**Kick-off: crop survey drone**

A survey integrator needs a battery-powered multirotor drone that carries a mapping sensor over crops. It flies by itself, watched from a ground station. The integrator fits out each aircraft for one farm group, so sensors will change and must be trimmed for balance. Volume is 50 a year.

**Payload**
- 2 kg. The present sensor weighs 1.4 kg, measures 120 x 120 x 180 mm and hangs from four M3 threads on 56 x 32 mm.
- Its recorder measures 72 x 88 x 100 mm and has four M3 threads on 40 x 28 mm. Together they draw 31 W at 12 V.
- The sensor can shift 30 mm fore and aft without new parts.
- It sits at least 200 mm above the ground, with a clear view 40° to either side of straight down.
- At hover, at most a quarter of the frame's shake at rotor speed reaches it.

**Flight**
- Hover for 0.32 h (19 minutes) with a fifth of the charge left, on 1,750 W. The customer's chargers take 22.2 V packs.
- Take-off mass at most 18 kg.
- At most 2.4 m across with the blades turning, to use the trailer deck as a pad.
- If one rotor stops, it still lands under control, with its heading held.
- The rotors can be stopped without the flight computer.

**Handling**
- It survives a landing on one side only at 3 g, with forward drag of half that load.
- On the trailer, 25 mm straps hold it down by the frame near its middle, at 200 N each.
- A damaged rotor support is exchanged in the customer's yard with hand tools, and comes back to the same alignment.
- It works in dust and dew, and gets home through a light shower.

**Cost:** aim for a works cost of 11,000 euros, without sensor and recorder.

We are a small-series aircraft firm with machining, sheet-metal, composite, printing and electronics shops. Outside suppliers do castings, mouldings, extrusions, forgings, heat treatment and coatings.

The designer's answer:

### What the aircraft has to carry
I set the take-off mass at 14 kg with payload. The metal parts may bring it nearer 16 kg, so I size lift, power and flight time at 16 kg, or 157 N.

A 3 g landing on one skid puts 14 x 9.81 x 3 / 2 = 206 N on each of its two legs. I take 230 N, with 115 N of drag. The 4 kg of batteries pull on their tray with 120 N.

### Eight rotors, because one may stop
Six rotors would need fewer parts. But if one of six alternating rotors stops, the opposite one must stand still to keep heading and balance. At 18 kg the last four then carry 44 N each, and tilt can be corrected one way only.

With eight, each giving 40 N at most, the survivors balance lift, tilt and heading at 226 N: 40 N on four, 33 N on the opposite one and 16.6 N on the last two. That covers even 18 kg (177 N).

The motors stand on a 1,500 mm circle and the propellers are 530 mm across. Neighbouring tips pass about 41 mm apart, and the whole measures about 2,025 mm over the tips.

### Slow blades, no gears
A hovering rotor lifts 20 N. Ideal power for that disc is 122 W; I estimate 178 W at the shaft, which is 0.5 N m at 3,400 rpm. Eight take 1,424 W. At 84% for motor and controller, plus 45 W of electronics, hover needs about 1,750 W. A 500 mm propeller would need about 1,850 W.

A bought 62 mm stator and magnet ring drive each rotor directly, at 0.6 N m rated and 1.0 N m peak. The controller's 28 A limit sets that peak. After a failure at 16 kg, the hardest-worked rotors need 0.69 N m, enough for a landing but not for a mission.

Two 696 bearings, 16 mm between centres, carry the 6 mm shaft. I take 42 N of thrust, under a tenth of the lower bearing's static rating.

The blades are glass-filled nylon. A year needs 400 of each hand, twisted and about 2 mm thick near the tip. Two moulds suit that better than milling both faces of every blade. Each blade folds on a steel bush, and a 50 N wave spring gives the hinge its friction.

### Controllers out in the wash
Speed controllers in the hub would sit outside the rotors' air and need three heavy phase leads along each arm. I put each one under its motor, in a pod milled from 7075 with cooling fins below. A soft thermal pad lies between board and pod, and the motor's base closes the top. Only two supply leads and a signal lead run inside the arm.

### Arms that return to the same angle
Each arm is a 25 x 1 mm tube of 7075, 600 mm long. At 42 N the bending moment at the outer clamp is 22.5 N m, so the stress is 52 MPa. Stiffness decides the size: the tip rises about 6 mm, where a 20 mm tube would rise twice as far. Carbon of the same wall would save less than 0.5 kg, which the mass limit doesn't demand. The cost aim settles it for aluminium.

The arms rise by 4.5°, so over the 90 mm between clamp stations the axis climbs 7.1 mm. One deep and one shallow clamp half, swapped top for bottom, serve both stations.

A 3 mm dowel in the inner clamp and a dog-point screw in the pod enter drilled holes in the arm. They set the motor upright within about 0.4°, plus the drilling jig's error. Printed sleeves outside the hub keep the trailer straps off the thin tubes.

### A metal floor, a laminate deck
The drag bends a leg that is held at both ends: 115 N x 581 mm / 2 = 33 N m at its socket. I estimate 290 MPa in the plate there, still to be tested. Phenolic laminate bears well under that, so the lower plate is 3 mm 7075, laser-cut with windows. The deck carries less and is routed from 2.5 mm laminate.

### Legs outside the picture
Legs straight down from the sockets would cut the sensor's view at about 22°. Splayed by 20° to a 690 mm track, they leave about 53°. The legs are 20 x 1 mm tubes, 590 mm long.

Cross braces stop them spreading. A leg bends hard at its brace, with 230 N x 141 mm = 32 N m, or 120 MPa. The tees there are therefore pinched on, with no hole in the leg. The tees are PA12, printed from powder: 50 aircraft don't repay moulds for several small fittings.

### A sensor that slides and floats
A fixed mount would need new holes for every sensor. Two 16 mm rails carry the payload plate on clamped collars instead. It can move about 40 mm back, and further forward.

Eight silicone balls of 2.5 N/mm hold the 1.4 kg sensor at 19 Hz. Hover is 57 Hz, so about 1/(3² - 1) = an eighth of the vertical shake should pass.

### Packs, leads and the stop
Two 22.2 V, 16 Ah packs hold 710 Wh. Four fifths of that at 1,750 W lasts 19.5 minutes. Eight arms at 28 A draw 224 A, so each pack has its own 120 A plug into the distribution board. A pack's share is 112 A, so a 125 A fuse sits on each pack, where its positive lead comes out. Each arm has a 40 A fuse and a keyed plug.

The throttle signals pass a gate on that board. The arming button and the radio's kill channel each shut it without a signal from the flight controller. But the control receiver still takes its 5 V through that controller, and needs a feed of its own from the board. Leads to the radio and compass are tied to a rear leg, and the sensor's lead has slack across its dampers.

Dew can settle on the boards, so the distribution board and the speed controllers are sprayed with acrylic lacquer once they are soldered and tested. Plug contacts and the faces that lie on the thermal pads are masked.

### Building and opening it
Each arm is finished on the bench with pod, controller and motor. The landing gear is built separately, with rails and sensor. Arms go onto the lower plate one at a time, then the board on its hatch, the battery tray and the legs. The deck follows, then a test without blades, then propellers. The packs slide in from the rear, with their fuses on them.

To change an arm, the deck comes off, and whatever hangs below its inner clamp. The arm is unplugged and lifted out with that clamp still closed on it.

### Check against the brief
- **Payload, 2 kg:** met; the dampers sag 1 mm. The recorder has its 40 x 28 mm holes, and the 12 V converter gives 36 W for the 31 W needed.
- **Sensor shift, 30 mm:** met, 40 mm at the tighter end.
- **Ground clearance, 200 mm:** met, 234 mm. **View, 40°:** met, about 53°.
- **Shake:** an eighth calculated, for vertical shake alone. Sideways shake also rocks the hung sensor and has yet to be calculated; both to be tested.
- **Hover time and power:** 19.5 minutes and 1,750 W calculated at 16 kg, with almost no margin; to be flown.
- **Packs, 22.2 V:** met.
- **Mass:** 14 kg specified, perhaps 16 kg; to be weighed.
- **Width, 2,400 mm:** met, about 2,025 mm.
- **One rotor out:** the lift is there; control to be tested.
- **Stop:** two separate inputs shut one gate, but the kill channel isn't independent until its receiver has that feed; to be tested.
- **Landing:** to be tested. At 16 kg each leg would take 235 N, just above my 230 N. The nylon skid tees are the weakest link, at about 39 MPa of some 48 MPa, or 40 MPa at 16 kg. They are cheap to replace, but if one cracks in the test, its 2.5 mm wall must grow.
- **Straps:** met for the arm; 200 N bends it with 8 N m, against 22.5 N m in flight. Four straps would also load each leg with about 240 N for the whole drive, so creep in the nylon tees has to be worked out.
- **Arm exchange:** hand tools are enough, though much has to come off first. The return to the same alignment is to be measured.
- **Dust, dew and shower:** to be tested. The boards are lacquered, but the hub's sides are open and the plugs aren't sealed. If water reaches them, the hub needs side covers.
- **Cost:** not costed. Aluminium tube, shared clamp halves and printed fittings serve it.

Two compromises remain. There is no main fuse or contactor, because one that opened would stop all eight rotors. But a short ahead of the arm fuses could start a fire, so each pack has a fuse of its own in its positive lead. Whether it can break the pack's short-circuit current is still to be checked. If one opens alone, the other pack still feeds every rotor, with 79 A in hover, though full thrust could then open its fuse too; a short in a pack's lead or on the board can open both, and the aircraft falls. That stays open: I have to ask the integrator whether he wants two separate supplies or a parachute. The satellite antennas stand only 113 mm apart in plan, so heading comes from a compass.

design.py (build123d, millimetres) builds the pieces and their assembly, and ends with product, the parts list, where each made piece names the folder of its shop programs. Its other words: bodies: what moves as one, the first standing still; joins: how the copies of a body hold; joints: a tree, each at 0 in the pose drawn; stops: copies that meet at the end of a range; cables: drawn only; order: each copy with the way it comes from, and how far; show: about six seconds of the product at work; carries: the load of its use; yearly: how many are made in a year; spec: the ratings, loads, sizes and flows of such a product; drives: what moves each axis; tools: tool points with their payload; balances: it walks, flies, swims or balances; tolerances: datums, sizes and fits that matter, by piece. Part 1 of 3:

FILE: design.py
"""Survey octocopter: eight direct-drive rotors on tube arms, an octagonal hub, tall legs on two skids, a damped mapping sensor."""

from functools import cache
from math import acos, cos, degrees, hypot, radians, sin, tan

from build123d import *


# Rotors: numbered anticlockwise from +x; the odd ones turn anticlockwise, seen from above
ROTORS, FIRST_ARM, MOTOR_CIRCLE, DIHEDRAL = 8, 22.5, 1500, 4.5
BLADE_BEARINGS = (100, 172, 71, 158, 83, 93, 106, 142)
PACK_VOLTS, ROTOR_AMPS, ARM_FUSE = 22.2, 28, 40  # six cells; the current at which each speed controller limits, and its fuse
M3_FREE, M4_FREE, SMA_FREE, SMA_THREAD = 3.4, 4.5, 6.5, 6.35  # SMA: 1/4-36 UNS

PLATE, LOWER_PLATE, HUB_FLATS, HUB_CORNER, HUB_GAP, HUB_FLOOR = 2.5, 3, 440, 40, 38, 606
BELLY, CEILING, DECK = HUB_FLOOR - LOWER_PLATE, HUB_FLOOR + HUB_GAP, HUB_FLOOR + HUB_GAP + PLATE
EAR_REACH, EAR_CORNER = 23, 12
EDGE_BREAK = 0.3  # on the lower plate's outline and windows, both faces
SPACER_D, SPACER_CIRCLE, POST_THREAD, POST_DRILLED = 6, 400, 9, 11
CLAMP_STATIONS, DEEP_WIDE, SHALLOW_WIDE, CLAMP_THICK, CLAMP_SLIT, CLAMP_CORNER = (125, 215), 42, 54, 8, 1, 3
CLAMP_SCREWS, FOOT_SCREWS, CLAMP_SEAT, CLAMP_TAPPED = (16, -17.5), (23.5, -23.5), 4, 10  # the closing screws lie unevenly, so that a half fits one way round only
DOWEL_D, DOWEL_LONG, DOWEL_TIGHT, DOWEL_FREE, DOWEL_PROUD = 3, 12, 2.98, 3.1, 2.5  # ISO 2338
CLAMP_RISE = (CLAMP_STATIONS[1] - CLAMP_STATIONS[0]) / 2 * tan(radians(DIHEDRAL))
DEEP, SHALLOW = HUB_GAP / 2 + CLAMP_RISE, HUB_GAP / 2 - CLAMP_RISE  # from a plate to the arm's axis
SIDE_WINDOW, EAR_WINDOW, RIB, WINDOW_CORNER, WINDOW_NOTCH, TONGUE = (135, 193), (135, 172), 18, 6, (40, 101), 44  # in the lower plate, between the arms: from and to what radius
ROUND_WINDOW, ROUND_WINDOW_R, ROUND_WINDOW_SIDE = 36, 160, 36
HATCH_SIZE, HATCH_CORNER, HATCH_OPENING, OPENING_CORNER, HATCH_SCREWS = 186, 10, 180, 45, 164  # the distribution board drops out on a hatch, with the arms plugged in
PLUG_WINDOW, CLINCH_HOLE = (32, 66), 4.2
SIGNAL_WINDOW_AT, SIGNAL_WINDOW = (-36, 0), (36, 96)  # in the deck under the cover, over the board's signal sockets
GROMMET, SMALL_GROMMET = (16, 12), (10, 7)  # hole and bore
FLOOR_GROMMETS = [(184, 0), (-118, -118)]  # for the computer's leads, and those that go down a leg
DECK_WINDOW_AT, DECK_WINDOW = (148, 28), (28, 38)

TUBE_WALL = 1
ARM_D, ARM_LONG = 25, 600
SLEEVE_R, SLEEVE_D, SLEEVE_LONG, SLEEVE_LUG, SLEEVE_SCREW = 237, 28, 34, (20, 9, 22), 18  # the slit sleeve at each arm's root; its lug: long, wide, down from the axis
LEG_D, LEG_LONG = 20, 590
SKID_D, SKID_LONG = 20, 580
BRACE_D, REAR_BRACE, FRONT_BRACE = 16, 372, 386
RAIL_D, RAIL_LONG = 16, 500

# Motor pod, about the point where the arm's axis meets the motor's: x outward, z up the motor
POD_R, POD_TOP, POD_KNEE, POD_BOTTOM, POD_FLANK, POD_REAR, POD_WAIST = 35, 7, 1, -16, 30, -36, 15
NOSE_X, NOSE_R = 25, 20
COLLAR_D, COLLAR_END, ARM_STOP = 31, -68, -38
LUG_Y, LUG_HIGH, PINCH_X, PINCH_Y, PINCH_SEAT = 22, 12, (-62, -51), 17, 4
COLLAR_BORE = ARM_D + 0.15  # drawn tube slides home and turns by hand
SLIT, SLIT_SAW, SLIT_END, SLIT_Y = 2, 32, -53, 26
CROSS_SLIT_X, CROSS_SAW = -44, 50  # a cut across the collar's lower half frees it from the body, as a jaw
FIN_PAD, FIN_HIGH, FIN_GAP, FIN_PITCH, FIN_GAPS = 44, 3, 4, 6, 6
SPIGOT_D, SPIGOT_DEEP, BOWL_R, BOWL_FLOOR, BOSS_D, BOSS_BLEND = 64, 1.5, 31, -3, 9, 4.5
STEP_R, STEP_FLOOR = 28.5, -7
BAY_R, BAY_END_X, BAY_END_R, BAY_FLOOR, WELL_D, WELL_DEEP = 25, 21.5, 9, -12, 46, 2.2
WIRE_WAY, WIRE_WAY_Z = (20, 12), -3  # an XT60 plug passes
KEY_X, KEY_D, KEY_LONG, KEY_HOLE, KEY_DOG = -45, 4, 6, 2.5, 2  # a dog-point screw in the collar enters the arm
MOTOR_BOLT_CIRCLE, MOTOR_SCREW_SEAT, HEAD_BORE = 58, -1.5, 6

# Speed controller in the pod
ESC_THICK, ESC_PLAY, ESC_SCREW_X, ESC_WIRE_HOLE = 1.6, 0.5, 26, 3
PAD_D, PAD_FROM, PAD_THICK, LEDGE_CLEAR = 45, 4.5, 2.5, 0.8  # the pad lies under the transistors; the underside's copper stays clear of the ledge
ESC_PLUS, ESC_MINUS, ESC_SIGNAL = (-18, 3.6), (-18, -3.6), (-18.4, 7.9)
ESC_TOP = BAY_FLOOR + ESC_THICK
ESC_PHASES, BULLET_D, BULLET_HIGH = [(14.5, -12), (18, 0), (14.5, 12)], 3.5, 12  # the motor plugs in from above

# Motor, 6210 class, in the pod's heights
BASE_D, BASE_TOP, BASE_RECESS, BASE_WEB, SEAT_D, TUBE_D, TUBE_TOP = 68, 11, 51, 9, 24, 20, 30
BEARING_BORE, BEARING_D, BEARING_WIDE, BEARING_SHOULDER, INNER_RING = 6, 15, 5, 13, 8.9  # 696, bought with C3 clearance, since both rings sit tight
BEARING_SEAT, BEARING_SEAT_LIMITS = BEARING_D - 0.01, [-0.013, 0.005]  # N7
PHASE_HOLE, PHASE_FLOAT, PHASE_BARB = 6, 0.2, 0.5  # each phase pin floats so far every way in its hole, and finds its socket
PHASE_FINGER, PHASE_FINGER_WALL, PHASE_SLOT, PHASE_TAIL = 6, 0.7, 1.5, 2.4  # the snap fingers of its bush stand round the sleeved tail for the winding's lead
STATOR_D, STATOR_Z, STATOR_STACK, SLOTS, POLES, AIR_GAP = 62, 16, 10, 24, 28, 0.4
BELL_D, RING_BORE, RING_Z, BELL_Z, BELL_WEB, BELL_TOP, BELL_BEVEL, BELL_SPIGOT = 70, 67, 12, 30, 30.5, 33, 2, 3
BELL_BOSS, PROP_SEAT, GRUB_Z = 20, 38.5, 35.5
VENTS, VENT_IN, VENT_OUT, SPOKE, VENT_CORNER = 6, 13, 26, 6, 2.5
SHIM, CLIP_GROOVE, CLIP_THICK, SHAFT_FOOT, SHAFT_TIGHT, GRUB_GROOVE, PILOT_D, PILOT_LONG = 0.5, 5, 0.7, 6, 0.03, 5.4, 4, 4  # groove for DIN 6799 - 5; the lower shim is picked to leave 0.05 of end play

# Propeller: two blades on steel bushes between a carrier and a cap. Seat: 4 mm pilot, two M3 at 12 mm
PROP_D, PROP_SCREWS, PIVOT_X, ROOT_D, ROOT_THICK, CARRIER_THICK, CAP_THICK, CARRIER_BOSS = 530, 12, 20, 20, 6, 5.5, 2.5, 16
# Each root lies between two acetal washers under a wave spring of 50 N: 0.1 N m holds a blade against its weight (0.03), and yields to its pull within a degree
BUSH_D, BUSH_PLAY, THRUST_D, THRUST_THICK = 6, 0.2, 14, 0.5
SPRING_D, SPRING_BORE, SPRING_GAP = 10, 7, 2  # 4 long when free, 25 N/mm: the stack's scatter of 0.2 is a tenth of its force
BUSH_LONG = ROOT_THICK + 2 * THRUST_THICK + SPRING_GAP
BLADE_SEAT = PROP_SEAT + CARRIER_THICK
BLADE_Z = BLADE_SEAT + THRUST_THICK + ROOT_THICK / 2
BLADE_FOLD = (-97, 105)  # back and forward, to where the blade meets the carrier
TRAILING_LAND, CAMBER = 0.8, 0.03
BLADE_ROWS = [  # from the pivot: span, leading edge forward and up, chord, pitch angle, thickness
    (4, 8.4, 0, 17, 0, 5.4), (12, 9, 0.2, 20, 1, 5.5), (21, 10, 1.8, 28, 10, 5.2), (31, 12, 3.2, 39, 18, 4.7), (44, 14, 4.2, 49, 21, 4.4),
    (60, 15, 4.5, 53, 19.5, 4.4), (80, 15, 4.5, 52, 16, 4.2), (105, 14.5, 4.3, 47, 13, 3.8), (130, 13.5, 4, 42, 10.5, 3.4), (155, 12, 3.6, 37, 9, 3),
    (180, 10.5, 3.2, 32, 8, 2.6), (202, 9, 2.9, 28, 7.5, 2.3), (218, 8, 2.6, 25, 7, 2.1), (229, 7, 2, 23, 6.5, 2), (235, 6, 0.2, 21, 6.5, 2),
    (240, 4, -3.2, 18, 6.5, 2.1), (PROP_D / 2 - PIVOT_X, 0, -8, 12, 6.5, 2.2)]

# Landing gear
TRACK, LEG_X, SPLAY = 690, 180, 20
LEG_START, BRACE_START, RAIL_START = 17, 18, 15  # in a tee, from the through tube's axis to the other tube's end
FOAM_D, FOOT_D, FOOT_LONG, FOOT_WAIST, FOOT_TIES = 40, 44, 90, 37, (28, 63)
SKID_Z, RAIL_Y = FOOT_D / 2, 57
LEG_RUN = (BELLY - SKID_Z) / cos(radians(SPLAY))
LEG_TOP_Y = TRACK / 2 - LEG_RUN * sin(radians(SPLAY))
REAR_RUN, FRONT_RUN = [(TRACK - length - 2 * BRACE_START) / 2 / sin(radians(SPLAY)) for length in (REAR_BRACE, FRONT_BRACE)]  # up the leg to each brace
REAR_Z, RAIL_Z = [SKID_Z + run * cos(radians(SPLAY)) for run in (REAR_RUN, FRONT_RUN)]  # the rails end in the front brace and pass under the rear one
RAIL_DROP, RAIL_END = REAR_Z - RAIL_Z, LEG_X - RAIL_START
END_HOLE, PINCH_BACK = 10, 3.5  # from a tube's end to its cross bolt, and back to the tee's pinch bolt
FITTING_WALL, FITTING_PLAY, TEE_SLIT, TEE_GRIP, RIB_TIGHT = 2.5, 0.3, 1.2, 20, 0.6
SKID_TEE_LONG, BRACE_TEE_LONG, RAIL_TEE_LONG, CROSS_LONG = 27, 38, 24, 22
SOCKET_SIZE, SOCKET_CORNER, SOCKET_FLANGE, SOCKET_D, SOCKET_FLATS, SOCKET_END, SOCKET_PLAY = 38, 5, -12, 27, 24, -42, 0.2
SOCKET_SCREWS, SOCKET_TAPPED, SOCKET_DRILLED, SOCKET_LIGHT = (29, 22), 10, 13, 17
SOCKET_STOP = LEG_START + LEG_LONG - LEG_RUN
SOCKET_BOLT = SOCKET_STOP - END_HOLE
TAPE_X, TAPE_WIDE = 102, 42
TIE_WIDE, LEG_TIE_RUN, TIE_EYE = 3.6, 535, 6  # a tie holds the leads to one rear leg
TIE_EYE_X = (LEG_D + TIE_EYE) / 2

PACK, PACK_X, PACK_Y = (210, 48, 105), -70, 80
PACK_FUSE, PACK_FUSE_AT = (20, 54, 12), (81, 18)  # on each pack's inner face, over the positive lead's outlet: forward and up from the pack's middle
TRAY_SIZE, TRAY_WINDOW, TRAY_POST_LONG, TRAY_POST_Y, TRAY_POST_X = (236, 230), (156, 92), 135, 108, (-104, -26, 26, 104)
TRAY_TOP = BELLY - TRAY_POST_LONG
STRAP_WIDE, STRAP_THICK, STRAP_SLOT, DRIVER_HOLE = 20, 1.5, 4, 12
PACK_PAD, PACK_PAD_X, POST_SLEEVE = (60, 36, 1), 68, 0.4  # pads and sleeves keep the packs' pouches off anything hard
GUIDE_HIGH, GUIDE_WALL, GUIDE_RIM, GUIDE_PLAY, GUIDE_RIBS, GUIDE_STOP, GUIDE_LEAD_IN, GUIDE_BOSS = 38, 2, 7, 0.5, (-88, 9), 12, 14, 7
FENCE_Y, PACK_Z = PACK_Y - PACK[1] / 2 - GUIDE_PLAY, TRAY_TOP + PACK_PAD[2] + PACK[2] / 2

# Payload
CARRIER_X, CARRIER_PAD, CARRIER_SPINE, SADDLE_X = -10, (130, 150), (240, 70), 54
SADDLE_LONG, SADDLE_PITCH, SADDLE_SLIT_Z = 12, 29, 4
SADDLE_SEAT = RAIL_D / 2 + FITTING_WALL
DAMPER_PLATE, BALL_HIGH, BALL_HOLE, BALL_GRID = (104, 84), 10, 6, (27, 64, 4, 2)
# Hollow balls: eight of 2.5 N/mm put the sensor at 19 Hz, and four of 0.5 N/mm the flight controller at 28 Hz; the rotors hover at 57 Hz
DAMPER_BALL, PILOT_BALL = (13, 0.8), (10, 0.4)  # across, and wall
SENSOR_POSTS, SENSOR_POST_LONG, SENSOR_POST_WAY = (56, 32), 60, 14
CARRIER_Z = RAIL_Z + SADDLE_SEAT
DAMPER_Z = CARRIER_Z + PLATE + BALL_HIGH
SENSOR_TOP = DAMPER_Z - SENSOR_POST_LONG
SENSOR_WIDE, SENSOR_HIGH, SENSOR_NOSE, SENSOR_FRONT, SENSOR_SEAM, SENSOR_BACK, SENSOR_BEVEL = 120, 115, -95, -58, 20, 55, 13
COMPUTER, COMPUTER_X, COMPUTER_FEET, COMPUTER_FOOT = (72, 88, 100), 131, (40, 28), 14
COMPUTER_PORTS = [(-14, -42), (0, -48), (14, -42)]  # in its front face: position and time, 12 V, trigger
RADIO, RADIO_X, RADIO_SADDLES = (66, 50, 22), -229, 42
COMPASS, COMPASS_X, COMPASS_SCREWS = (28, 34, 10), -98, 24  # on the carrier's tail, 200 from the heavy currents

COVER_BASE, COVER_TOP, COVER_X, COVER_TOP_X, COVER_SKIRT, COVER_WALL, COVER_POST_Y = (164, 184), (100, 120), -96, -88, 10, 2, 46
DECK_POD, DECK_POD_AT, DECK_POD_LEAN, DECK_POD_HIGH, DECK_POD_CORNER, DECK_POD_TAB = (72, 66), (34, -52), 22, 90, 14, 41
STAND_AT, STAND_HIGH, STAND_FOOT, STAND_HEAD, STAND_STRUT = (68, 55), 60, 20, 15, 6
STUB_AT, WHIP_AT, BUTTON_AT, BUZZER_AT = (145, -28), (178, 45), (35, -172), (-142, -122)
SMA_LONG = 11  # leaves the 5.5 free that an SMA plug's nut needs
DECK_GROMMETS = [(-66, -62), (105, -120)]
BUZZER_HOLE_AT, COAX_HOLE_AT = (-112, -112), (DECK_POD_AT[0] + 27, DECK_POD_AT[1])
SMALL_GROMMETS = [BUZZER_HOLE_AT, COAX_HOLE_AT, STAND_AT]
AUTOPILOT, AUTOPILOT_X, AUTOPILOT_PLATE, AUTOPILOT_BALLS = (82, 38, 15), -100, (88, 62), (74, 50)
RECEIVER, RECEIVER_X, SATNAV = (24, 46, 11), -159, (40, 44, 16)

# Distribution board. Four M3 on 80 x 39; XT60 to the arms, XT90 to the packs
PDB_FLATS, PDB_THICK, PDB_LIFT, PDB_SCREWS = 150, 2, 10, (80, 39)
PDB_Z, HATCH_Z = BELLY + PDB_LIFT, BELLY - PLATE
XT60_R, XT60_PINS, XT60_HOLE, XT90_Y, XT90_PINS, XT90_HOLE, SIGNAL_R, SIGNAL_SIDE = 59, 7.2, 2.7, 20, 11, 5, 70, 17
XT60_MOUTH, XT60_LONG, PLUG_TIGHT = 15, 29, 0.08
PDB_MOTOR_PORT, PDB_STOP_PORT, PDB_KILL_PORT, PDB_POWER_PORTS = (-26, 33), (-27, 24), (-40.5, 30), [(-40, 7), (-40, -7)]
PDB_SATNAV_PORT, PDB_RADIO_PORT, PDB_PAYLOAD_PORT = (-24, -32), (-34, -32), (46, 0)

# Leads
SLACK_HIGH, SLACK_STEP, SLACK_WAVES = 7, 55, 9  # an arm's leads lie in waves in the tube, 20 longer than the straight way, so that the hatch can be lowered
LEAD_BEND, PORT_DEEP = 11, 3  # the radius of a lead over its pad, and the depth of a socket's mouth in a bought unit
PILOT_FRONT_PORTS, PILOT_SIDE_PORTS, PILOT_PORT_Z = (14, 7, 0, -7, -14), (34, 24, 14, -30), 7

ADD, CUT = Mode.ADD, Mode.SUBTRACT
UPWARD = (Align.CENTER, Align.CENTER, Align.MIN)


def polar(r, angle):
    return r * cos(radians(angle)), r * sin(radians(angle))


def corners(size, at=(0, 0)):
    return [(at[0] + i * size[0] / 2, at[1] + j * size[1] / 2) for i in (-1, 1) for j in (-1, 1)]


def beside(r, side, angle):
    """The point r out along a bearing and side to the left of it."""
    (x, y), (u, v) = polar(r, angle), polar(side, angle + 90)
    return x + u, y + v


ARM_BEARINGS = [FIRST_ARM + k * 360 / ROTORS for k in range(ROTORS)]
INNER, OUTER = CLAMP_STATIONS
FLOOR_CLAMP_HOLES, DECK_CLAMP_HOLES = [[beside(r, side, a) for a in ARM_BEARINGS for r, sides in zip(CLAMP_STATIONS, halves) for side in sides]
                                       for halves in ((FOOT_SCREWS, CLAMP_SCREWS), (CLAMP_SCREWS, FOOT_SCREWS))]
CLOSING_HOLES, FOOT_HOLES = [[(0, side) for side in sides] for sides in (CLAMP_SCREWS, FOOT_SCREWS)]
DOWEL_HOLES = [polar(OUTER, a) for a in ARM_BEARINGS]
SPACER_HOLES = [polar(SPACER_CIRCLE / 2, 90 * k) for k in range(4)]
HATCH_HOLES = corners((HATCH_SCREWS, HATCH_SCREWS))
COMPUTER_HOLES = corners(COMPUTER_FEET, (COMPUTER_X, 0))
COVER_HOLES = [(COVER_TOP_X, s * COVER_POST_Y) for s in (-1, 1)]
LEG_TOPS = corners((2 * LEG_X, 2 * LEG_TOP_Y))
SOCKET_HOLES = [p for top in LEG_TOPS for p in corners(SOCKET_SCREWS, top)]
TRAY_HOLES = [(PACK_X + x, s * TRAY_POST_Y) for s in (-1, 1) for x in TRAY_POST_X]
PACK_YS = (-PACK_Y, PACK_Y)
GUIDE_HOLES = [(x, s * (FENCE_Y - GUIDE_BOSS / 2 - 1)) for x in (GUIDE_RIBS[0] + 2, PACK[0] / 2 - 2.5) for s in (-1, 1)]
COMPASS_HOLES = [(0, s * COMPASS_SCREWS / 2) for s in (-1, 1)]
STAND_HOLES = [polar(STAND_FOOT, 90 + 120 * k) for k in range(3)]
DECK_POD_HOLES = [(0, s * DECK_POD_TAB) for s in (-1, 1)]
MOTOR_HOLES = [polar(MOTOR_BOLT_CIRCLE / 2, 45 + 90 * k) for k in range(4)]
ESC_HOLES = [(s * ESC_SCREW_X, 0) for s in (-1, 1)]
PINCH_HOLES = [(x, PINCH_Y) for x in PINCH_X]
PROP_HOLES = [(0, s * PROP_SCREWS / 2) for s in (-1, 1)]
PIVOT_HOLES = [(s * PIVOT_X, 0) for s in (1, -1)]
SADDLE_SPOTS = corners((2 * SADDLE_X, 2 * RAIL_Y))
SADDLE_HOLES = [(0, s * SADDLE_PITCH / 2) for s in (-1, 1)]
BALL_HOLES = [(p.position.X, p.position.Y) for p in GridLocations(*BALL_GRID).local_locations]


def moved(points, by):
    return [(x + by[0], y + by[1]) for x, y in points]


def disc(d, z0, z1, at=((0, 0),), mode=ADD, on=Plane.XY):
    """A round boss, or with CUT a hole, at each point of a plane."""
    with Locations(*[on.location * Pos(x, y, z0) for x, y in at]):
        Cylinder(d / 2, z1 - z0, align=UPWARD, mode=mode)


def slab(size, z0, z1, at=((0, 0),), corner=0, mode=ADD, on=Plane.XY):
    """A rectangular pad, or with CUT a pocket, at each point of a plane."""
    with BuildSketch(on.offset(z0)) as outline:
        with Locations(*at):
            RectangleRounded(*size, corner) if corner else Rectangle(*size)
    extrude(outline.sketch, z1 - z0, dir=on.z_dir, mode=mode)


def half_section(points):
    """A closed outline of (radius, height) points, to be revolved about z."""
    with BuildSketch(Plane.XZ) as section:
        with BuildLine():
            Polyline(*points, close=True)
        make_face()
    return section.sketch


# ---------------------------------------------------------------- hub

def octagon(flats, corner, turn=0):
    """Unturned, its flats face the arms."""
    with BuildSketch() as outline:
        RegularPolygon(flats / 2, ROTORS, major_radius=False, rotation=turn)
        fillet(outline.vertices(), corner)
    return outline.sketch


def make_upper_plate():
    with BuildPart() as plate:
        extrude(octagon(HUB_FLATS, HUB_CORNER, FIRST_ARM), PLATE)
        screws = DECK_CLAMP_HOLES + SPACER_HOLES + COVER_HOLES + moved(STAND_HOLES, STAND_AT) + moved(DECK_POD_HOLES, DECK_POD_AT)
        disc(M3_FREE, 0, PLATE, screws, CUT)
        disc(BALL_HOLE, 0, PLATE, corners(AUTOPILOT_BALLS, (AUTOPILOT_X, 0)), CUT)
        disc(SMA_FREE, 0, PLATE, [STUB_AT, WHIP_AT], CUT)
        disc(10.2, 0, PLATE, [BUTTON_AT], CUT)
        disc(GROMMET[0], 0, PLATE, DECK_GROMMETS, CUT)
        disc(SMALL_GROMMET[0], 0, PLATE, SMALL_GROMMETS, CUT)
        slab(DECK_WINDOW, 0, PLATE, [DECK_WINDOW_AT], 4, CUT)
        slab(SIGNAL_WINDOW, 0, PLATE, [SIGNAL_WINDOW_AT], WINDOW_CORNER, CUT)
    return plate.part


def window(span, notch=None, tongue=0):
    """An opening between the two arms that flank +x. A notch draws it in between the inner clamps; a tongue is left standing along its middle."""
    half = lambda r: r * tan(radians(FIRST_ARM)) - RIB / 2 / cos(radians(FIRST_ARM))
    with BuildSketch() as outline:
        Polygon(*[(r, s * half(r)) for r, s in ((span[0], -1), (span[1], -1), (span[1], 1), (span[0], 1))], align=None)
        if notch:
            with Locations((notch[1], 0)):
                Rectangle(span[1] - notch[1], notch[0], align=(Align.MIN, Align.CENTER))
        if tongue:
            Rectangle(HUB_FLATS, tongue, mode=CUT)
        fillet(outline.vertices(), WINDOW_CORNER)
    return outline.sketch


def make_lower_plate():
    windows = [window(SIDE_WINDOW, tongue=TONGUE), *[Rot(Z=a) * window(SIDE_WINDOW, WINDOW_NOTCH) for a in (90, 180, 270)], *[Rot(Z=a) * window(EAR_WINDOW) for a in (45, -45)]]
    with BuildPart() as plate:
        with BuildSketch() as outline:
            add(octagon(HUB_FLATS, HUB_CORNER, FIRST_ARM))
            ears = 2 * (LEG_X + EAR_REACH), 2 * (LEG_TOP_Y + EAR_REACH)
            Rectangle(*ears)
            fillet([v for v in outline.vertices() if min(abs(2 * abs(v.X) - ears[0]), abs(2 * abs(v.Y) - ears[1])) < 0.01], EAR_CORNER)
            RectangleRounded(HATCH_OPENING, HATCH_OPENING, OPENING_CORNER, mode=CUT)
            add(windows, mode=CUT)
        extrude(amount=LOWER_PLATE)
        disc(ROUND_WINDOW, 0, LOWER_PLATE, [beside(ROUND_WINDOW_R, s * ROUND_WINDOW_SIDE, a) for a in (135, 225) for s in (-1, 1)], CUT)
        disc(M3_FREE, 0, LOWER_PLATE, FLOOR_CLAMP_HOLES + SPACER_HOLES + SOCKET_HOLES + TRAY_HOLES + COMPUTER_HOLES, CUT)
        disc(DOWEL_FREE, 0, LOWER_PLATE, DOWEL_HOLES, CUT)
        disc(CLINCH_HOLE, 0, LOWER_PLATE, HATCH_HOLES, CUT)
        disc(GROMMET[0], 0, LOWER_PLATE, FLOOR_GROMMETS, CUT)
    return plate.part


def make_hatch():
    with BuildPart() as hatch:
        slab((HATCH_SIZE, HATCH_SIZE), 0, PLATE, corner=HATCH_CORNER)
        disc(M3_FREE, 0, PLATE, HATCH_HOLES + corners(PDB_SCREWS), CUT)
        slab(PLUG_WINDOW, 0, PLATE, corner=5, mode=CUT)
    return hatch.part


def clamp_blank(wide, height):
    """Half of a split clamp. It stands on its plate at z = 0; the arm's axis passes at that height and rises toward +x."""
    slab((CLAMP_THICK, wide), 0, height - CLAMP_SLIT / 2, corner=CLAMP_CORNER)
    disc(ARM_D, -CLAMP_THICK, CLAMP_THICK, mode=CUT, on=Plane((0, 0, height), z_dir=(cos(radians(DIHEDRAL)), 0, sin(radians(DIHEDRAL)))))


def make_deep_clamp():
    """Tapped from both ends, for the closing screws and for the plate's. Its dowel keys the arm at the inner station, and enters the lower plate at the outer."""
    with BuildPart() as clamp:
        clamp_blank(DEEP_WIDE, DEEP)
        disc(2.5, 0, DEEP, CLOSING_HOLES, CUT)
        disc(3, 0, CLAMP_TAPPED, CLOSING_HOLES, CUT)
        disc(3, DEEP - CLAMP_SLIT / 2 - CLAMP_TAPPED, DEEP, CLOSING_HOLES, CUT)
        disc(DOWEL_TIGHT, 0, DEEP, mode=CUT)
    return clamp.part


def make_shallow_clamp():
    """The closing screws' heads are sunk in its foot, and the plate has screws of its own: either plate comes off and leaves the clamp shut."""
    with BuildPart() as clamp:
        clamp_blank(SHALLOW_WIDE, SHALLOW)
        disc(M3_FREE, 0, SHALLOW, CLOSING_HOLES, CUT)
        disc(HEAD_BORE, 0, CLAMP_SEAT, CLOSING_HOLES, CUT)
        disc(2.5, 0, SHALLOW, FOOT_HOLES, CUT)
        disc(3, 0, CLAMP_TAPPED, FOOT_HOLES, CUT)
    return clamp.part


def post(length):
    """A round post, tapped M3 at both ends."""
    with BuildPart() as rod:
        disc(SPACER_D, 0, length)
        chamfer(rod.edges().filter_by(GeomType.CIRCLE), 0.3)
        for end in (Plane.XY, Plane((0, 0, length), z_dir=(0, 0, -1))):
            disc(3, 0, POST_THREAD, mode=CUT, on=end)
            disc(2.5, 0, POST_DRILLED, mode=CUT, on=end)
    return rod.part


def make_spacer():
    return post(HUB_GAP)


def make_tray_post():
    return post(TRAY_POST_LONG)


def make_sensor_post():
    return post(SENSOR_POST_LONG)


def make_distribution_board():
    with BuildPart() as board:
        with BuildSketch():
            RegularPolygon(PDB_FLATS / 2, ROTORS, major_radius=False)
        extrude(amount=PDB_THICK)
        disc(3.2, 0, PDB_THICK, corners(PDB_SCREWS), CUT)
        disc(XT60_HOLE, 0, PDB_THICK, [beside(XT60_R, s * XT60_PINS / 2, a) for a in ARM_BEARINGS for s in (-1, 1)], CUT)
        disc(XT90_HOLE, 0, PDB_THICK, corners((XT90_PINS, 2 * XT90_Y)), CUT)
    return board.part


# ---------------------------------------------------------------- tubes

LEG_HOLES = [(END_HOLE, "Y"), (LEG_LONG - END_HOLE, "X")]  # each cross hole: how far along the tube, and its direction
REAR_BRACE_HOLES = [(END_HOLE, "X"), (REAR_BRACE / 2 - RAIL_Y, "Y"), (REAR_BRACE / 2 + RAIL_Y, "Y"), (REAR_BRACE - END_HOLE, "X")]
FRONT_BRACE_HOLES = [(END_HOLE, "X"), (FRONT_BRACE - END_HOLE, "X")]
RAIL_HOLES = [(END_HOLE, "X"), (RAIL_END + LEG_X, "X")]
CROSS_HOLE = 4.1


def tube(d, length, holes=()):
    with BuildPart() as pipe:
        with BuildSketch():
            Circle(d / 2)
            Circle(d / 2 - TUBE_WALL, mode=CUT)
        extrude(amount=length)
        for z, way in holes:
            disc(CROSS_HOLE, -d, d, mode=CUT, on=Plane((0, 0, z), z_dir=(way == "X", way == "Y", 0)))
    return pipe.part


# Two holes in the arm's crown set the motor upright and the arm's length: for the inner clamp's dowel, and for the pod's key screw. Each is a point of the axis, a direction and a size
ARM_MOUTH = ARM_STOP - ARM_LONG


def along_arm(r):
    """How far from the arm's inner end its axis reaches that radius."""
    return (r - MOTOR_CIRCLE / 2) / cos(radians(DIHEDRAL)) - ARM_MOUTH


ARM_KEYS = [((0, 0, along_arm(INNER)), (-cos(radians(DIHEDRAL)), 0, sin(radians(DIHEDRAL))), DOWEL_FREE), ((0, 0, KEY_X - ARM_MOUTH), (-1, 0, 0), KEY_HOLE)]


def make_arm():
    with BuildPart() as arm:
        add(tube(ARM_D, ARM_LONG))
        for at, way, d in ARM_KEYS:
            disc(d, 0, ARM_D, mode=CUT, on=Plane(at, z_dir=way))
    return arm.part


SLEEVE_BOLT = Plane((SLEEVE_SCREW, 0, SLEEVE_LONG / 2), z_dir=(0, 1, 0))


def make_arm_sleeve():
    """Built along the arm, like the tube; its lug hangs toward +x."""
    long, wide, down = SLEEVE_LUG
    with BuildPart() as sleeve:
        disc(SLEEVE_D, 0, SLEEVE_LONG)
        chamfer(sleeve.edges().filter_by(GeomType.CIRCLE), 0.4)
        slab((down, wide), (SLEEVE_LONG - long) / 2, (SLEEVE_LONG + long) / 2, [(down / 2, 0)], 2)
        disc(ARM_D, 0, SLEEVE_LONG, mode=CUT)
        slab((down, TEE_SLIT), 0, SLEEVE_LONG, [(down, 0)], mode=CUT)
        disc(M3_FREE, -wide, wide, mode=CUT, on=SLEEVE_BOLT)
    return sleeve.part


def make_leg():
    return tube(LEG_D, LEG_LONG, LEG_HOLES)


def make_skid():
    return tube(SKID_D, SKID_LONG)


def make_rear_brace():
    return tube(BRACE_D, REAR_BRACE, REAR_BRACE_HOLES)


def make_front_brace():
    return tube(BRACE_D, FRONT_BRACE, FRONT_BRACE_HOLES)


def make_rail():
    return tube(RAIL_D, RAIL_LONG, RAIL_HOLES)


# ---------------------------------------------------------------- pod and motor

def pod_outline(inset=0.0):
    """The pod's plan: a round body drawn out into a nose, and cut square at the collar."""
    r, nose, turn, back = POD_R - inset, NOSE_R - inset, degrees(acos((POD_R - NOSE_R) / NOSE_X)), 90 + POD_WAIST
    rear = (POD_REAR, (r - POD_REAR * cos(radians(back))) / sin(radians(back)))
    cheek = moved([polar(nose, turn)], (NOSE_X, 0))[0]
    other = lambda p: (p[0], -p[1])
    with BuildSketch() as outline:
        with BuildLine():
            Polyline(polar(r, back), rear, other(rear), polar(r, -back))
            for s in (1, -1):
                ThreePointArc(polar(r, s * back), (0, s * r), polar(r, s * turn))
                Line(polar(r, s * turn), (cheek[0], s * cheek[1]))
            ThreePointArc(cheek, (NOSE_X + nose, 0), other(cheek))
        make_face()
    return outline.sketch


def collar_outline():
    """The collar and its pinch lug, seen along the arm."""
    r, tip = COLLAR_D / 2, Vector(LUG_Y, LUG_HIGH / 2)
    turn = Vector(1, 0).get_angle(tip) + degrees(acos(r / tip.length))
    with BuildSketch() as outline:
        with BuildLine():
            ThreePointArc(polar(r, turn), (-r, 0), polar(r, -turn))
            Polyline(polar(r, -turn), (tip.X, -tip.Y), tip, polar(r, turn))
        make_face()
        fillet(outline.vertices().group_by(Axis.X)[-1], 2)
    return outline.sketch


def bowl_outline(r=BOWL_R):
    with BuildSketch() as outline:
        Circle(r)
        with Locations(*MOTOR_HOLES):
            Circle(BOSS_D / 2, mode=CUT)
        fillet([v for v in outline.vertices() if abs(hypot(v.X, v.Y) - r) < 0.01 and min(hypot(v.X - x, v.Y - y) for x, y in MOTOR_HOLES) < BOSS_D], BOSS_BLEND)
    return outline.sketch


def bay_outline(inset=0.0):
    """The speed controller's bay: round, and drawn out fore and aft to take the two screws."""
    r, end, turn = BAY_R - inset, BAY_END_R - inset, degrees(acos((BAY_R - BAY_END_R) / BAY_END_X))
    (x0, y0), (x1, y1) = polar(r, turn), moved([polar(end, turn)], (BAY_END_X, 0))[0]
    with BuildSketch() as outline:
        with BuildLine():
            for s in (1, -1):
                ThreePointArc((x0, s * y0), (0, s * r), (-x0, s * y0))
                ThreePointArc((s * x1, y1), (s * (BAY_END_X + end), 0), (s * x1, -y1))
                Line((s * x0, y0), (s * x1, y1))
                Line((s * x0, -y0), (s * x1, -y1))
        make_face()
    return outline.sketch


def wire_way_outline():
    with BuildSketch(Plane.YZ.offset(ARM_STOP)) as outline:
        with Locations((0, WIRE_WAY_Z)):
            SlotOverall(*WIRE_WAY)
    return outline.sketch


FLANK_INSET = (POD_KNEE - POD_BOTTOM) * tan(radians(POD_FLANK))
FIN_GAP_YS = [(k - (FIN_GAPS - 1) / 2) * FIN_PITCH for k in range(FIN_GAPS)]


def make_motor_pod():
    with BuildPart() as pod:
        loft([Pos(Z=POD_BOTTOM) * pod_outline(FLANK_INSET), Pos(Z=POD_KNEE) * pod_outline(), Pos(Z=POD_TOP) * pod_outline()], ruled=True)
        disc(FIN_PAD, POD_BOTTOM - FIN_HIGH, POD_BOTTOM)
        slab((FIN_PAD, FIN_GAP), POD_BOTTOM - FIN_HIGH, POD_BOTTOM, [(0, y) for y in FIN_GAP_YS], mode=CUT)
        extrude(Plane.YZ.offset(COLLAR_END) * collar_outline(), POD_REAR - COLLAR_END, dir=(1, 0, 0))
        disc(COLLAR_BORE, COLLAR_END, ARM_STOP, mode=CUT, on=Plane.YZ)
        chamfer([e for e in pod.edges().filter_by(GeomType.CIRCLE) if abs(e.radius - COLLAR_BORE / 2) < 0.01 and e.center().X < COLLAR_END + 0.01], 0.5)
        disc(SPIGOT_D, POD_TOP - SPIGOT_DEEP, POD_TOP, mode=CUT)
        extrude(Pos(Z=BOWL_FLOOR) * bowl_outline(), POD_TOP - BOWL_FLOOR, dir=(0, 0, 1), mode=CUT)
        extrude(Pos(Z=STEP_FLOOR) * bowl_outline(STEP_R), BOWL_FLOOR - STEP_FLOOR, dir=(0, 0, 1), mode=CUT)
        extrude(Pos(Z=BAY_FLOOR) * bay_outline(), POD_TOP - BAY_FLOOR, dir=(0, 0, 1), mode=CUT)
        disc(WELL_D, BAY_FLOOR - WELL_DEEP, BAY_FLOOR, mode=CUT)
        extrude(wire_way_outline(), -BAY_END_X - ARM_STOP, dir=(1, 0, 0), mode=CUT)
        disc(KEY_D, 0, COLLAR_D, [(KEY_X, 0)], CUT)
        disc(2.5, POD_BOTTOM, BAY_FLOOR, ESC_HOLES, CUT)
        disc(M3_FREE, POD_BOTTOM, POD_TOP, MOTOR_HOLES, CUT)
        disc(HEAD_BORE, POD_BOTTOM, MOTOR_SCREW_SEAT, MOTOR_HOLES, CUT)
        disc(3, -COLLAR_D, 0, PINCH_HOLES, CUT)
        disc(M3_FREE, 0, PINCH_SEAT, PINCH_HOLES, CUT)
        disc(HEAD_BORE, PINCH_SEAT, COLLAR_D, PINCH_HOLES, CUT)
        with BuildSketch(Plane.XY.offset(-SLIT / 2)):
            SlotCenterPoint((COLLAR_END, SLIT_Y), (SLIT_END, SLIT_Y), SLIT_SAW)
        extrude(amount=SLIT, mode=CUT)
        slab((SLIT, 2 * POD_R), -COLLAR_D, 0, [(CROSS_SLIT_X, 0)], mode=CUT)
    return pod.part


def make_speed_controller():
    with BuildPart() as board:
        extrude(bay_outline(ESC_PLAY), ESC_THICK, dir=(0, 0, 1))
        disc(2.7, 0, ESC_THICK, ESC_HOLES, CUT)
        disc(ESC_WIRE_HOLE, 0, ESC_THICK, [ESC_PLUS, ESC_MINUS, *ESC_PHASES], CUT)
    return board.part


def make_thermal_pad():
    with BuildPart() as pad:
        disc(PAD_D, 0, PAD_THICK)
        split(bisect_by=Plane.YZ.offset(PAD_FROM))
    return pad.part


SPIGOT_Z, GLUE_GAP, LEAD_IN = POD_TOP - SPIGOT_DEEP, 0.04, 0.3
SPIGOT_R, SPIGOT_FACE, BELL_INSIDE, PILOT_R = SPIGOT_D / 2 - 0.05, SPIGOT_Z + 0.1, RING_BORE - 3, PILOT_D / 2 - 0.03


def make_motor_base():
    tube_r, seat, shoulder = (TUBE_D - GLUE_GAP) / 2, BEARING_SEAT / 2, BEARING_SHOULDER / 2
    with BuildPart() as base:
        revolve(half_section([
            (BASE_RECESS / 2, SPIGOT_FACE), (SPIGOT_R - LEAD_IN, SPIGOT_FACE), (SPIGOT_R, SPIGOT_FACE + LEAD_IN), (SPIGOT_R, POD_TOP), (BASE_D / 2, POD_TOP), (BASE_D / 2, BASE_TOP),
            (SEAT_D / 2, BASE_TOP), (SEAT_D / 2, STATOR_Z), (tube_r, STATOR_Z), (tube_r, TUBE_TOP - LEAD_IN), (tube_r - LEAD_IN, TUBE_TOP),
            (seat + LEAD_IN, TUBE_TOP), (seat, TUBE_TOP - LEAD_IN), (seat, TUBE_TOP - BEARING_WIDE), (shoulder, TUBE_TOP - BEARING_WIDE),
            (shoulder, BASE_WEB + BEARING_WIDE), (seat, BASE_WEB + BEARING_WIDE), (seat, BASE_WEB + LEAD_IN), (seat + LEAD_IN, BASE_WEB), (BASE_RECESS / 2, BASE_WEB)]))
        disc(3, SPIGOT_Z, BASE_TOP, MOTOR_HOLES, CUT)
        disc(PHASE_HOLE, BASE_WEB, BASE_TOP, ESC_PHASES, CUT)
    return base.part


def vent_outline():
    """One of the bell's cooling windows, between two spokes."""
    with BuildSketch() as outline:
        with BuildLine():
            Polyline((0, 0), polar(BELL_D, -180 / VENTS), polar(BELL_D, 180 / VENTS), close=True)
        make_face()
        Circle(VENT_OUT, mode=Mode.INTERSECT)
        Circle(VENT_IN, mode=CUT)
        for s in (-1, 1):
            Rectangle(BELL_D, SPOKE, rotation=s * 180 / VENTS, mode=CUT)
        fillet(outline.vertices(), VENT_CORNER)
    return outline.sketch


def make_bell_cap():
    r, spigot, rim = BELL_D / 2, (RING_BORE - GLUE_GAP) / 2, BELL_Z - BELL_SPIGOT
    with BuildPart() as cap:
        revolve(half_section([
            (BEARING_BORE / 2, BELL_WEB), (BELL_INSIDE / 2, BELL_WEB), (BELL_INSIDE / 2, rim), (spigot - LEAD_IN, rim), (spigot, rim + LEAD_IN), (spigot, BELL_Z), (r, BELL_Z),
            (r, BELL_TOP - BELL_BEVEL), (r - BELL_BEVEL, BELL_TOP), (BELL_BOSS / 2, BELL_TOP), (BELL_BOSS / 2, PROP_SEAT - LEAD_IN), (BELL_BOSS / 2 - LEAD_IN, PROP_SEAT),
            (BEARING_BORE / 2 + LEAD_IN, PROP_SEAT), (BEARING_BORE / 2, PROP_SEAT - LEAD_IN)]))
        extrude([Pos(Z=BELL_WEB) * Rot(Z=k * 360 / VENTS) * vent_outline().face() for k in range(VENTS)], BELL_TOP - BELL_WEB, dir=(0, 0, 1), mode=CUT)
        disc(3, BELL_WEB, PROP_SEAT, PROP_HOLES, CUT)
        disc(3, 0, BELL_BOSS / 2, [(0, GRUB_Z)], CUT, Plane.YZ)
    return cap.part


CLIP_Z = BASE_WEB - SHIM - CLIP_THICK
SHAFT_SHOULDER, SHAFT_TOP = PROP_SEAT - 0.2, PROP_SEAT + PILOT_LONG


def make_shaft():
    r, tight, pilot = BEARING_BORE / 2, (BEARING_BORE + SHAFT_TIGHT) / 2, PILOT_R
    with BuildPart() as shaft:
        revolve(half_section([
            (0, SHAFT_FOOT), (r - LEAD_IN, SHAFT_FOOT), (r, SHAFT_FOOT + LEAD_IN), (r, CLIP_Z - 0.05), (CLIP_GROOVE / 2, CLIP_Z - 0.05), (CLIP_GROOVE / 2, CLIP_Z + CLIP_THICK),
            (r, CLIP_Z + CLIP_THICK), (r, BELL_WEB), (tight, BELL_WEB + LEAD_IN), (tight, GRUB_Z - 1.5), (GRUB_GROOVE / 2, GRUB_Z - 1.5), (GRUB_GROOVE / 2, GRUB_Z + 1.5),
            (tight, GRUB_Z + 1.5), (tight, SHAFT_SHOULDER), (pilot, SHAFT_SHOULDER), (pilot, SHAFT_TOP - LEAD_IN), (pilot - LEAD_IN, SHAFT_TOP), (0, SHAFT_TOP)]))
    return shaft.part


def make_stator():
    r, top = STATOR_D / 2, STATOR_Z + STATOR_STACK
    with BuildPart() as stator:
        with BuildSketch(Plane.XY.offset(STATOR_Z)):
            Circle(r)
            Circle(r - 1.2, mode=CUT)
            with PolarLocations(r, SLOTS, 180 / SLOTS):
                Rectangle(4, 1.6, mode=CUT)
            Circle(r - 11)
            Circle(TUBE_D / 2, mode=CUT)
            with PolarLocations(15, 8):
                Circle(3, mode=CUT)
            with PolarLocations(r - 6, SLOTS):
                Rectangle(11, 2.4)
        extrude(amount=STATOR_STACK)
        with BuildSketch(Plane.XY.offset(STATOR_Z - 2.5)):  # the coils
            with PolarLocations(r - 6, SLOTS):
                Trapezoid(6.8, 8.6, 83, rotation=90)
        extrude(amount=top - STATOR_Z + 5)
    return stator.part


def make_magnet_ring():
    with BuildPart() as ring:
        disc(BELL_D, RING_Z, BELL_Z)
        disc(RING_BORE, RING_Z, BELL_Z, mode=CUT)
        with BuildSketch(Plane.XY.offset(STATOR_Z - 0.5)):
            with PolarLocations(STATOR_D / 2 + AIR_GAP, POLES):
                Rectangle(2.5, 5.6, align=(Align.MIN, Align.CENTER))
        extrude(amount=STATOR_STACK + 1)
    return ring.part


# ---------------------------------------------------------------- propeller

def prop_hub_outline():
    with BuildSketch() as outline:
        SlotCenterToCenter(2 * PIVOT_X, ROOT_D)
    return outline.sketch


def make_blade_carrier():
    with BuildPart() as carrier:
        extrude(prop_hub_outline(), CARRIER_THICK)
        slab((CARRIER_BOSS, ROOT_D), CARRIER_THICK, CARRIER_THICK + BUSH_LONG)
        disc(PILOT_D, 0, CARRIER_THICK + BUSH_LONG, mode=CUT)
        disc(M3_FREE, 0, CARRIER_THICK + BUSH_LONG, PROP_HOLES, CUT)
        disc(4, 0, CARRIER_THICK, PIVOT_HOLES, CUT)
    return carrier.part


def make_hub_cap():
    with BuildPart() as cap:
        extrude(prop_hub_outline(), CAP_THICK)
        disc(M3_FREE, 0, CAP_THICK, PROP_HOLES, CUT)
        disc(4.2, 0, CAP_THICK, PIVOT_HOLES, CUT)
    return cap.part


def aerofoil_point(row, u, side):
    """A point of the blade at the share u of its chord: side 1 on the back, -1 on the face, 0 on the camber line."""
    span, lead_y, lead_z, chord, pitch, thick = row
    shape = 2.969 * u ** 0.5 - 1.26 * u - 3.516 * u ** 2 + 2.843 * u ** 3 - 1.036 * u ** 4  # NACA four-digit
    half = (thick - 0.3 * TRAILING_LAND) / 2 * shape + TRAILING_LAND / 2 * u
    arch = 4 * CAMBER * chord * min(pitch / 6, 1) * u * (1 - u)
    return Vector(span, lead_y - u * chord * cos(radians(pitch)), lead_z - u * chord * sin(radians(pitch)) + arch + side * half)


def aerofoil(row):
    shares = (0.015, 0.06, 0.15, 0.3, 0.5, 0.75, 1)
    points = [aerofoil_point(row, u, 1) for u in shares[::-1]] + [aerofoil_point(row, 0, 0)] + [aerofoil_point(row, u, -1) for u in shares]
    steps = [-u ** 0.5 for u in shares[::-1]] + [0] + [u ** 0.5 for u in shares]
    return Face(Wire([Edge.make_spline(points, parameters=steps), Edge.make_line(points[-1], points[0])]))


@cache
def make_anticlockwise_blade():
    with BuildPart() as blade:
        loft([aerofoil(row) for row in BLADE_ROWS])
        disc(ROOT_D, -ROOT_THICK / 2, ROOT_THICK / 2, on=Plane.XY.rotated((0, 0, 180)))
        disc(BUSH_D + BUSH_PLAY, -ROOT_THICK, ROOT_THICK, mode=CUT)
    return blade.part


def make_clockwise_blade():
    with BuildPart() as blade:
        add(make_anticlockwise_blade())
        mirror(about=Plane.XZ, mode=Mode.REPLACE)
    return blade.part


# ---------------------------------------------------------------- landing gear

SOCKET_FACE = Plane.XY.rotated((-SPLAY, 0, 0))


def socket_boss_outline():
    with BuildSketch() as outline:
        Circle(SOCKET_D / 2)
        Rectangle(SOCKET_FLATS, SOCKET_SIZE, mode=Mode.INTERSECT)
    return outline.sketch


def make_leg_socket():
    """Built along the leg; its slanted top bears on the lower plate."""
    with BuildPart() as socket:
        slab((SOCKET_SIZE, SOCKET_SIZE), SOCKET_FLANGE, -SOCKET_FLANGE, corner=SOCKET_CORNER)
        split(bisect_by=SOCKET_FACE, keep=Keep.BOTTOM)
        extrude(Pos(Z=SOCKET_END) * socket_boss_outline(), SOCKET_FLANGE - SOCKET_END)
        disc(LEG_D + SOCKET_PLAY, SOCKET_END, SOCKET_STOP, mode=CUT)
        chamfer(socket.faces().sort_by(Axis.Z)[0].inner_wires()[0].edges(), 0.5)
        disc(SOCKET_LIGHT, SOCKET_STOP, -SOCKET_FLANGE, mode=CUT)
        disc(CROSS_HOLE, -SOCKET_D, SOCKET_D, [(0, SOCKET_BOLT)], CUT, Plane.YZ)
        disc(3, -SOCKET_TAPPED, 0, corners(SOCKET_SCREWS), CUT, SOCKET_FACE)
        disc(2.5, -SOCKET_DRILLED, 0, corners(SOCKET_SCREWS), CUT, SOCKET_FACE)
    return socket.part


def tee_branch(lean):
    return Plane((0, 0, 0), x_dir=(1, 0, 0), z_dir=(0, -cos(radians(lean)), sin(radians(lean))))


def tee_grip(branch_d):
    return branch_d + 2 * FITTING_WALL + 2

def tee_bolts(start, lean):
    """The pinch bolt, in the neck between the two tubes, and the cross bolt."""
    return [Plane(tee_branch(lean).z_dir * (start + by), z_dir=(1, 0, 0)) for by in (-PINCH_BACK, END_HOLE)]


def tee(through_d, length, branch_d, start, lean):
    """A slit tee: it is pinched on the tube that runs through along z, and pinned to the one that ends in the branch."""
    branch, bolts = tee_branch(lean), tee_bolts(start, lean)
    with BuildPart() as fitting:
        disc(through_d + 2 * FITTING_WALL + 1, -length / 2, length / 2)
        chamfer(fitting.edges().filter_by(GeomType.CIRCLE), 0.6)
        disc(branch_d + 2 * FITTING_WALL, 0, start + TEE_GRIP, on=branch)
        for bolt in bolts:
            disc(10, -tee_grip(branch_d) / 2, tee_grip(branch_d) / 2, on=bolt)
            disc(M4_FREE, -length, length, mode=CUT, on=bolt)
        disc(through_d, -length, length, mode=CUT)
        disc(branch_d + FITTING_PLAY, start, start + TEE_GRIP, mode=CUT, on=branch)
        slab((TEE_SLIT, 2 * length), -length, length, [(0, -length)], mode=CUT)
    return fitting.part


def make_skid_tee():
    return tee(SKID_D, SKID_TEE_LONG, LEG_D, LEG_START, 0)


def make_brace_tee():
    return tee(LEG_D, BRACE_TEE_LONG, BRACE_D, BRACE_START, SPLAY)


def make_rail_tee():
    return tee(BRACE_D, RAIL_TEE_LONG, RAIL_D, RAIL_START, 0)


CROSS_GRIP = RAIL_DROP + RAIL_D + 2 * FITTING_WALL + 2


def make_rail_cross():
    """Two collars at right angles: the brace above, along y, and the rail below."""
    with BuildPart() as cross:
        collars = [(Plane.XZ, RAIL_DROP / 2), (Plane.YZ, -RAIL_DROP / 2)]
        for plane, z in collars:
            disc(RAIL_D + 2 * FITTING_WALL, -CROSS_LONG / 2, CROSS_LONG / 2, [(0, z)], on=plane)
        disc(16, -RAIL_DROP / 2, RAIL_DROP / 2)
        disc(10, -CROSS_GRIP / 2, CROSS_GRIP / 2)
        for plane, z in collars:
            disc(RAIL_D + FITTING_PLAY, -CROSS_LONG, CROSS_LONG, [(0, z)], CUT, plane)
        disc(M4_FREE, -CROSS_GRIP, CROSS_GRIP, mode=CUT)
    return cross.part


FOAM_LONG, FOAM_BORE = 2 * LEG_X - SKID_TEE_LONG, SKID_D - 0.6


def make_foam_sleeve():
    with BuildPart() as sleeve:
        disc(FOAM_D, 0, FOAM_LONG)
        disc(FOAM_BORE, 0, FOAM_LONG, mode=CUT)
    return sleeve.part


def foot_profile():
    """Three beads with two waists between them for the ties: a start, then each stretch's (middle or None, end), as (radius, z)."""
    r, waist, (a, b) = FOOT_D / 2, FOOT_WAIST / 2, FOOT_TIES
    path, z = [], 0
    for end in (a - 2.5, b - 2.5, FOOT_LONG):
        path.append(((r, (z + end) / 2), (waist, end)))
        if end < FOOT_LONG:
            path.append((None, (waist, z := end + 5)))
    return (waist, 0), path


def make_foam_foot():
    start, path = foot_profile()
    with BuildPart() as foot:
        with BuildSketch(Plane.XZ):
            with BuildLine():
                here = start
                for middle, end in path:
                    ThreePointArc(here, middle, end) if middle else Line(here, end)
                    here = end
                Polyline(here, (FOAM_BORE / 2, FOOT_LONG), (FOAM_BORE / 2, 0), start)
            make_face()
        revolve()
    return foot.part


# ---------------------------------------------------------------- tray and payload

def make_battery_tray():
    with BuildPart() as tray:
        slab(TRAY_SIZE, 0, PLATE, corner=8)
        slab(TRAY_WINDOW, 0, PLATE, corner=15, mode=CUT)
        slab((STRAP_SLOT, STRAP_WIDE + 4), 0, PLATE, [(s * (PACK[0] + STRAP_SLOT) / 2, y) for s in (-1, 1) for y in PACK_YS], 1.8, CUT)
        disc(M3_FREE, 0, PLATE, moved(TRAY_HOLES, (-PACK_X, 0)) + GUIDE_HOLES, CUT)
        disc(DRIVER_HOLE, 0, PLATE, moved(HATCH_HOLES[:2], (-PACK_X, 0)), CUT)  # under the hatch's rear screws
    return tray.part


def make_pack_guide():
    """A frame between the packs: each slides in between a fence and the tray's posts, up to the front wall."""
    front, rear, inner = PACK[0] / 2, GUIDE_RIBS[0], FENCE_Y - GUIDE_WALL
    walls, light = [*GUIDE_RIBS, front + GUIDE_WALL / 2], GUIDE_HIGH - 2 * GUIDE_RIM
    with BuildPart() as guide:
        with BuildSketch():
            with Locations(*[(x, 0) for x in GUIDE_RIBS]):
                Rectangle(GUIDE_WALL, 2 * inner)
            with Locations((front, 0)):
                Rectangle(GUIDE_WALL + 1, 2 * (FENCE_Y + GUIDE_STOP), align=(Align.MIN, Align.CENTER))
            nose, flare = rear - GUIDE_LEAD_IN, GUIDE_LEAD_IN / 4
            Polygon((front, inner), (front, FENCE_Y), (rear, FENCE_Y), (nose, FENCE_Y - flare), (nose, inner - flare), (rear, inner), align=None)
            mirror(about=Plane.XZ)
        extrude(amount=GUIDE_HIGH)
        for a, b in zip(walls, walls[1:]):
            slab((b - a - 3 * GUIDE_RIM, light), -FENCE_Y, FENCE_Y, [((a + b) / 2, GUIDE_HIGH / 2)], WINDOW_CORNER, CUT, Plane.XZ)
        slab((2 * inner - 3 * GUIDE_RIM, light), rear - GUIDE_WALL, front + 2 * GUIDE_WALL, [(0, GUIDE_HIGH / 2)], WINDOW_CORNER, CUT, Plane.YZ)
        disc(GUIDE_BOSS, 0, 10, GUIDE_HOLES)
        disc(2.3, 0, 8.5, GUIDE_HOLES, CUT)
    return guide.part


def make_payload_carrier():
    with BuildPart() as carrier:
        with BuildSketch() as outline:
            Rectangle(*CARRIER_PAD)
            Rectangle(*CARRIER_SPINE)
            with Locations((0, CARRIER_PAD[1] / 2), (0, -CARRIER_PAD[1] / 2)):
                Rectangle(2 * SADDLE_X - 22, CARRIER_PAD[1] - DAMPER_PLATE[1] - 4, mode=CUT)
            fillet(outline.vertices(), 5)
        extrude(amount=PLATE)
        disc(M3_FREE, 0, PLATE, [p for spot in SADDLE_SPOTS for p in moved(SADDLE_HOLES, spot)] + moved(COMPASS_HOLES, (COMPASS_X, 0)), CUT)
        disc(BALL_HOLE, 0, PLATE, BALL_HOLES, CUT)
        disc(SENSOR_POST_WAY, 0, PLATE, corners(SENSOR_POSTS) + [(s * (CARRIER_SPINE[0] / 2 - 22), 0) for s in (-1, 1)], CUT)
    return carrier.part


def make_damper_plate():
    with BuildPart() as plate:
        slab(DAMPER_PLATE, 0, PLATE, corner=10)
        disc(BALL_HOLE, 0, PLATE, BALL_HOLES, CUT)
        disc(M3_FREE, 0, PLATE, corners(SENSOR_POSTS), CUT)
        disc(14, 0, PLATE, [(x, 0) for x in (-38, -19, 0, 19, 38)] + corners((20, 34)), CUT)
    return plate.part


def make_rail_saddle():
    """A collar for a rail along x, with a flat seat on top. One wing is slit, so that its screw pinches the rail."""
    with BuildPart() as saddle:
        disc(2 * SADDLE_SEAT, -SADDLE_LONG / 2, SADDLE_LONG / 2, on=Plane.YZ)
        slab((SADDLE_LONG, SADDLE_PITCH + 9), 0, SADDLE_SEAT, corner=3)
        disc(RAIL_D, -SADDLE_LONG, SADDLE_LONG, mode=CUT, on=Plane.YZ)
        disc(M3_FREE, 0, SADDLE_SEAT, SADDLE_HOLES, CUT)
        slab((SADDLE_LONG, SADDLE_PITCH), SADDLE_SLIT_Z - TEE_SLIT / 2, SADDLE_SLIT_Z + TEE_SLIT / 2, [SADDLE_HOLES[1]], mode=CUT)
    return saddle.part


# ---------------------------------------------------------------- deck

def cover_body(wall):
    """The faceted cover, or with a wall the room inside it."""
    with BuildPart() as body:
        for z, size, x, inset in ((0, COVER_BASE, COVER_X, wall), (COVER_SKIRT - wall / 2, COVER_BASE, COVER_X, wall), (HUB_GAP + COVER_WALL - wall, COVER_TOP, COVER_TOP_X, wall / 2)):
            with BuildSketch(Plane((x, 0, z))):
                RectangleRounded(size[0] - 2 * inset, size[1] - 2 * inset, 6 - inset)
        loft(ruled=True)
    return body.part


def make_avionics_cover():
    with BuildPart() as cover:
        add(cover_body(0))
        add(cover_body(COVER_WALL), mode=CUT)
        disc(M3_FREE, HUB_GAP, HUB_GAP + COVER_WALL, COVER_HOLES, CUT)
    return cover.part


def make_deck_pod():
    """The leaning housing of the satellite receiver."""
    lean, (long, wide), top = Plane.XY.rotated((0, DECK_POD_LEAN, 0)), DECK_POD, DECK_POD_HIGH
    with BuildPart() as pod:
        slab(DECK_POD, -30, top, corner=DECK_POD_CORNER, on=lean)
        fillet(pod.faces().sort_by(Axis((0, 0, 0), lean.z_dir))[-1].edges(), 3)
        slab((long + 2, wide + 2), top - 22, top - 19, corner=DECK_POD_CORNER + 1, on=lean)
        slab((long - 10, wide - 10), top - 5, top, corner=DECK_POD_CORNER - 5, mode=CUT, on=lean)
        disc(24, top - 5, top - 1, on=lean)
        slab((14, 2 * DECK_POD_TAB + 12), 0, 3, corner=5)
        slab((long - 4, wide - 4), -30, top - 7, corner=DECK_POD_CORNER - 2, mode=CUT, on=lean)
        split(bisect_by=Plane.XY)
        disc(M3_FREE, 0, 3, DECK_POD_HOLES, CUT)
        slab((18, 10), 0, wide, [(7, 13)], 4, CUT, Plane.XZ)
    return pod.part


def make_antenna_stand():
    with BuildPart() as stand:
        disc(2 * STAND_FOOT + 8, 0, 3)
        disc(2 * STAND_FOOT - 12, 0, 3, mode=CUT)
        disc(8, 0, 10, STAND_HOLES)
        disc(2 * STAND_HEAD + 8, STAND_HIGH - 3, STAND_HIGH)
        for k in range(3):
            for z, r in ((10, STAND_FOOT), (STAND_HIGH - 3, STAND_HEAD)):
                with BuildSketch(Plane((*polar(r, 90 + 120 * k), z))):
                    Circle(STAND_STRUT / 2)
            loft()
        disc(SMA_FREE, STAND_HIGH - 3, STAND_HIGH, mode=CUT)
        disc(2.3, 0, 8.5, STAND_HOLES, CUT)
    return stand.part
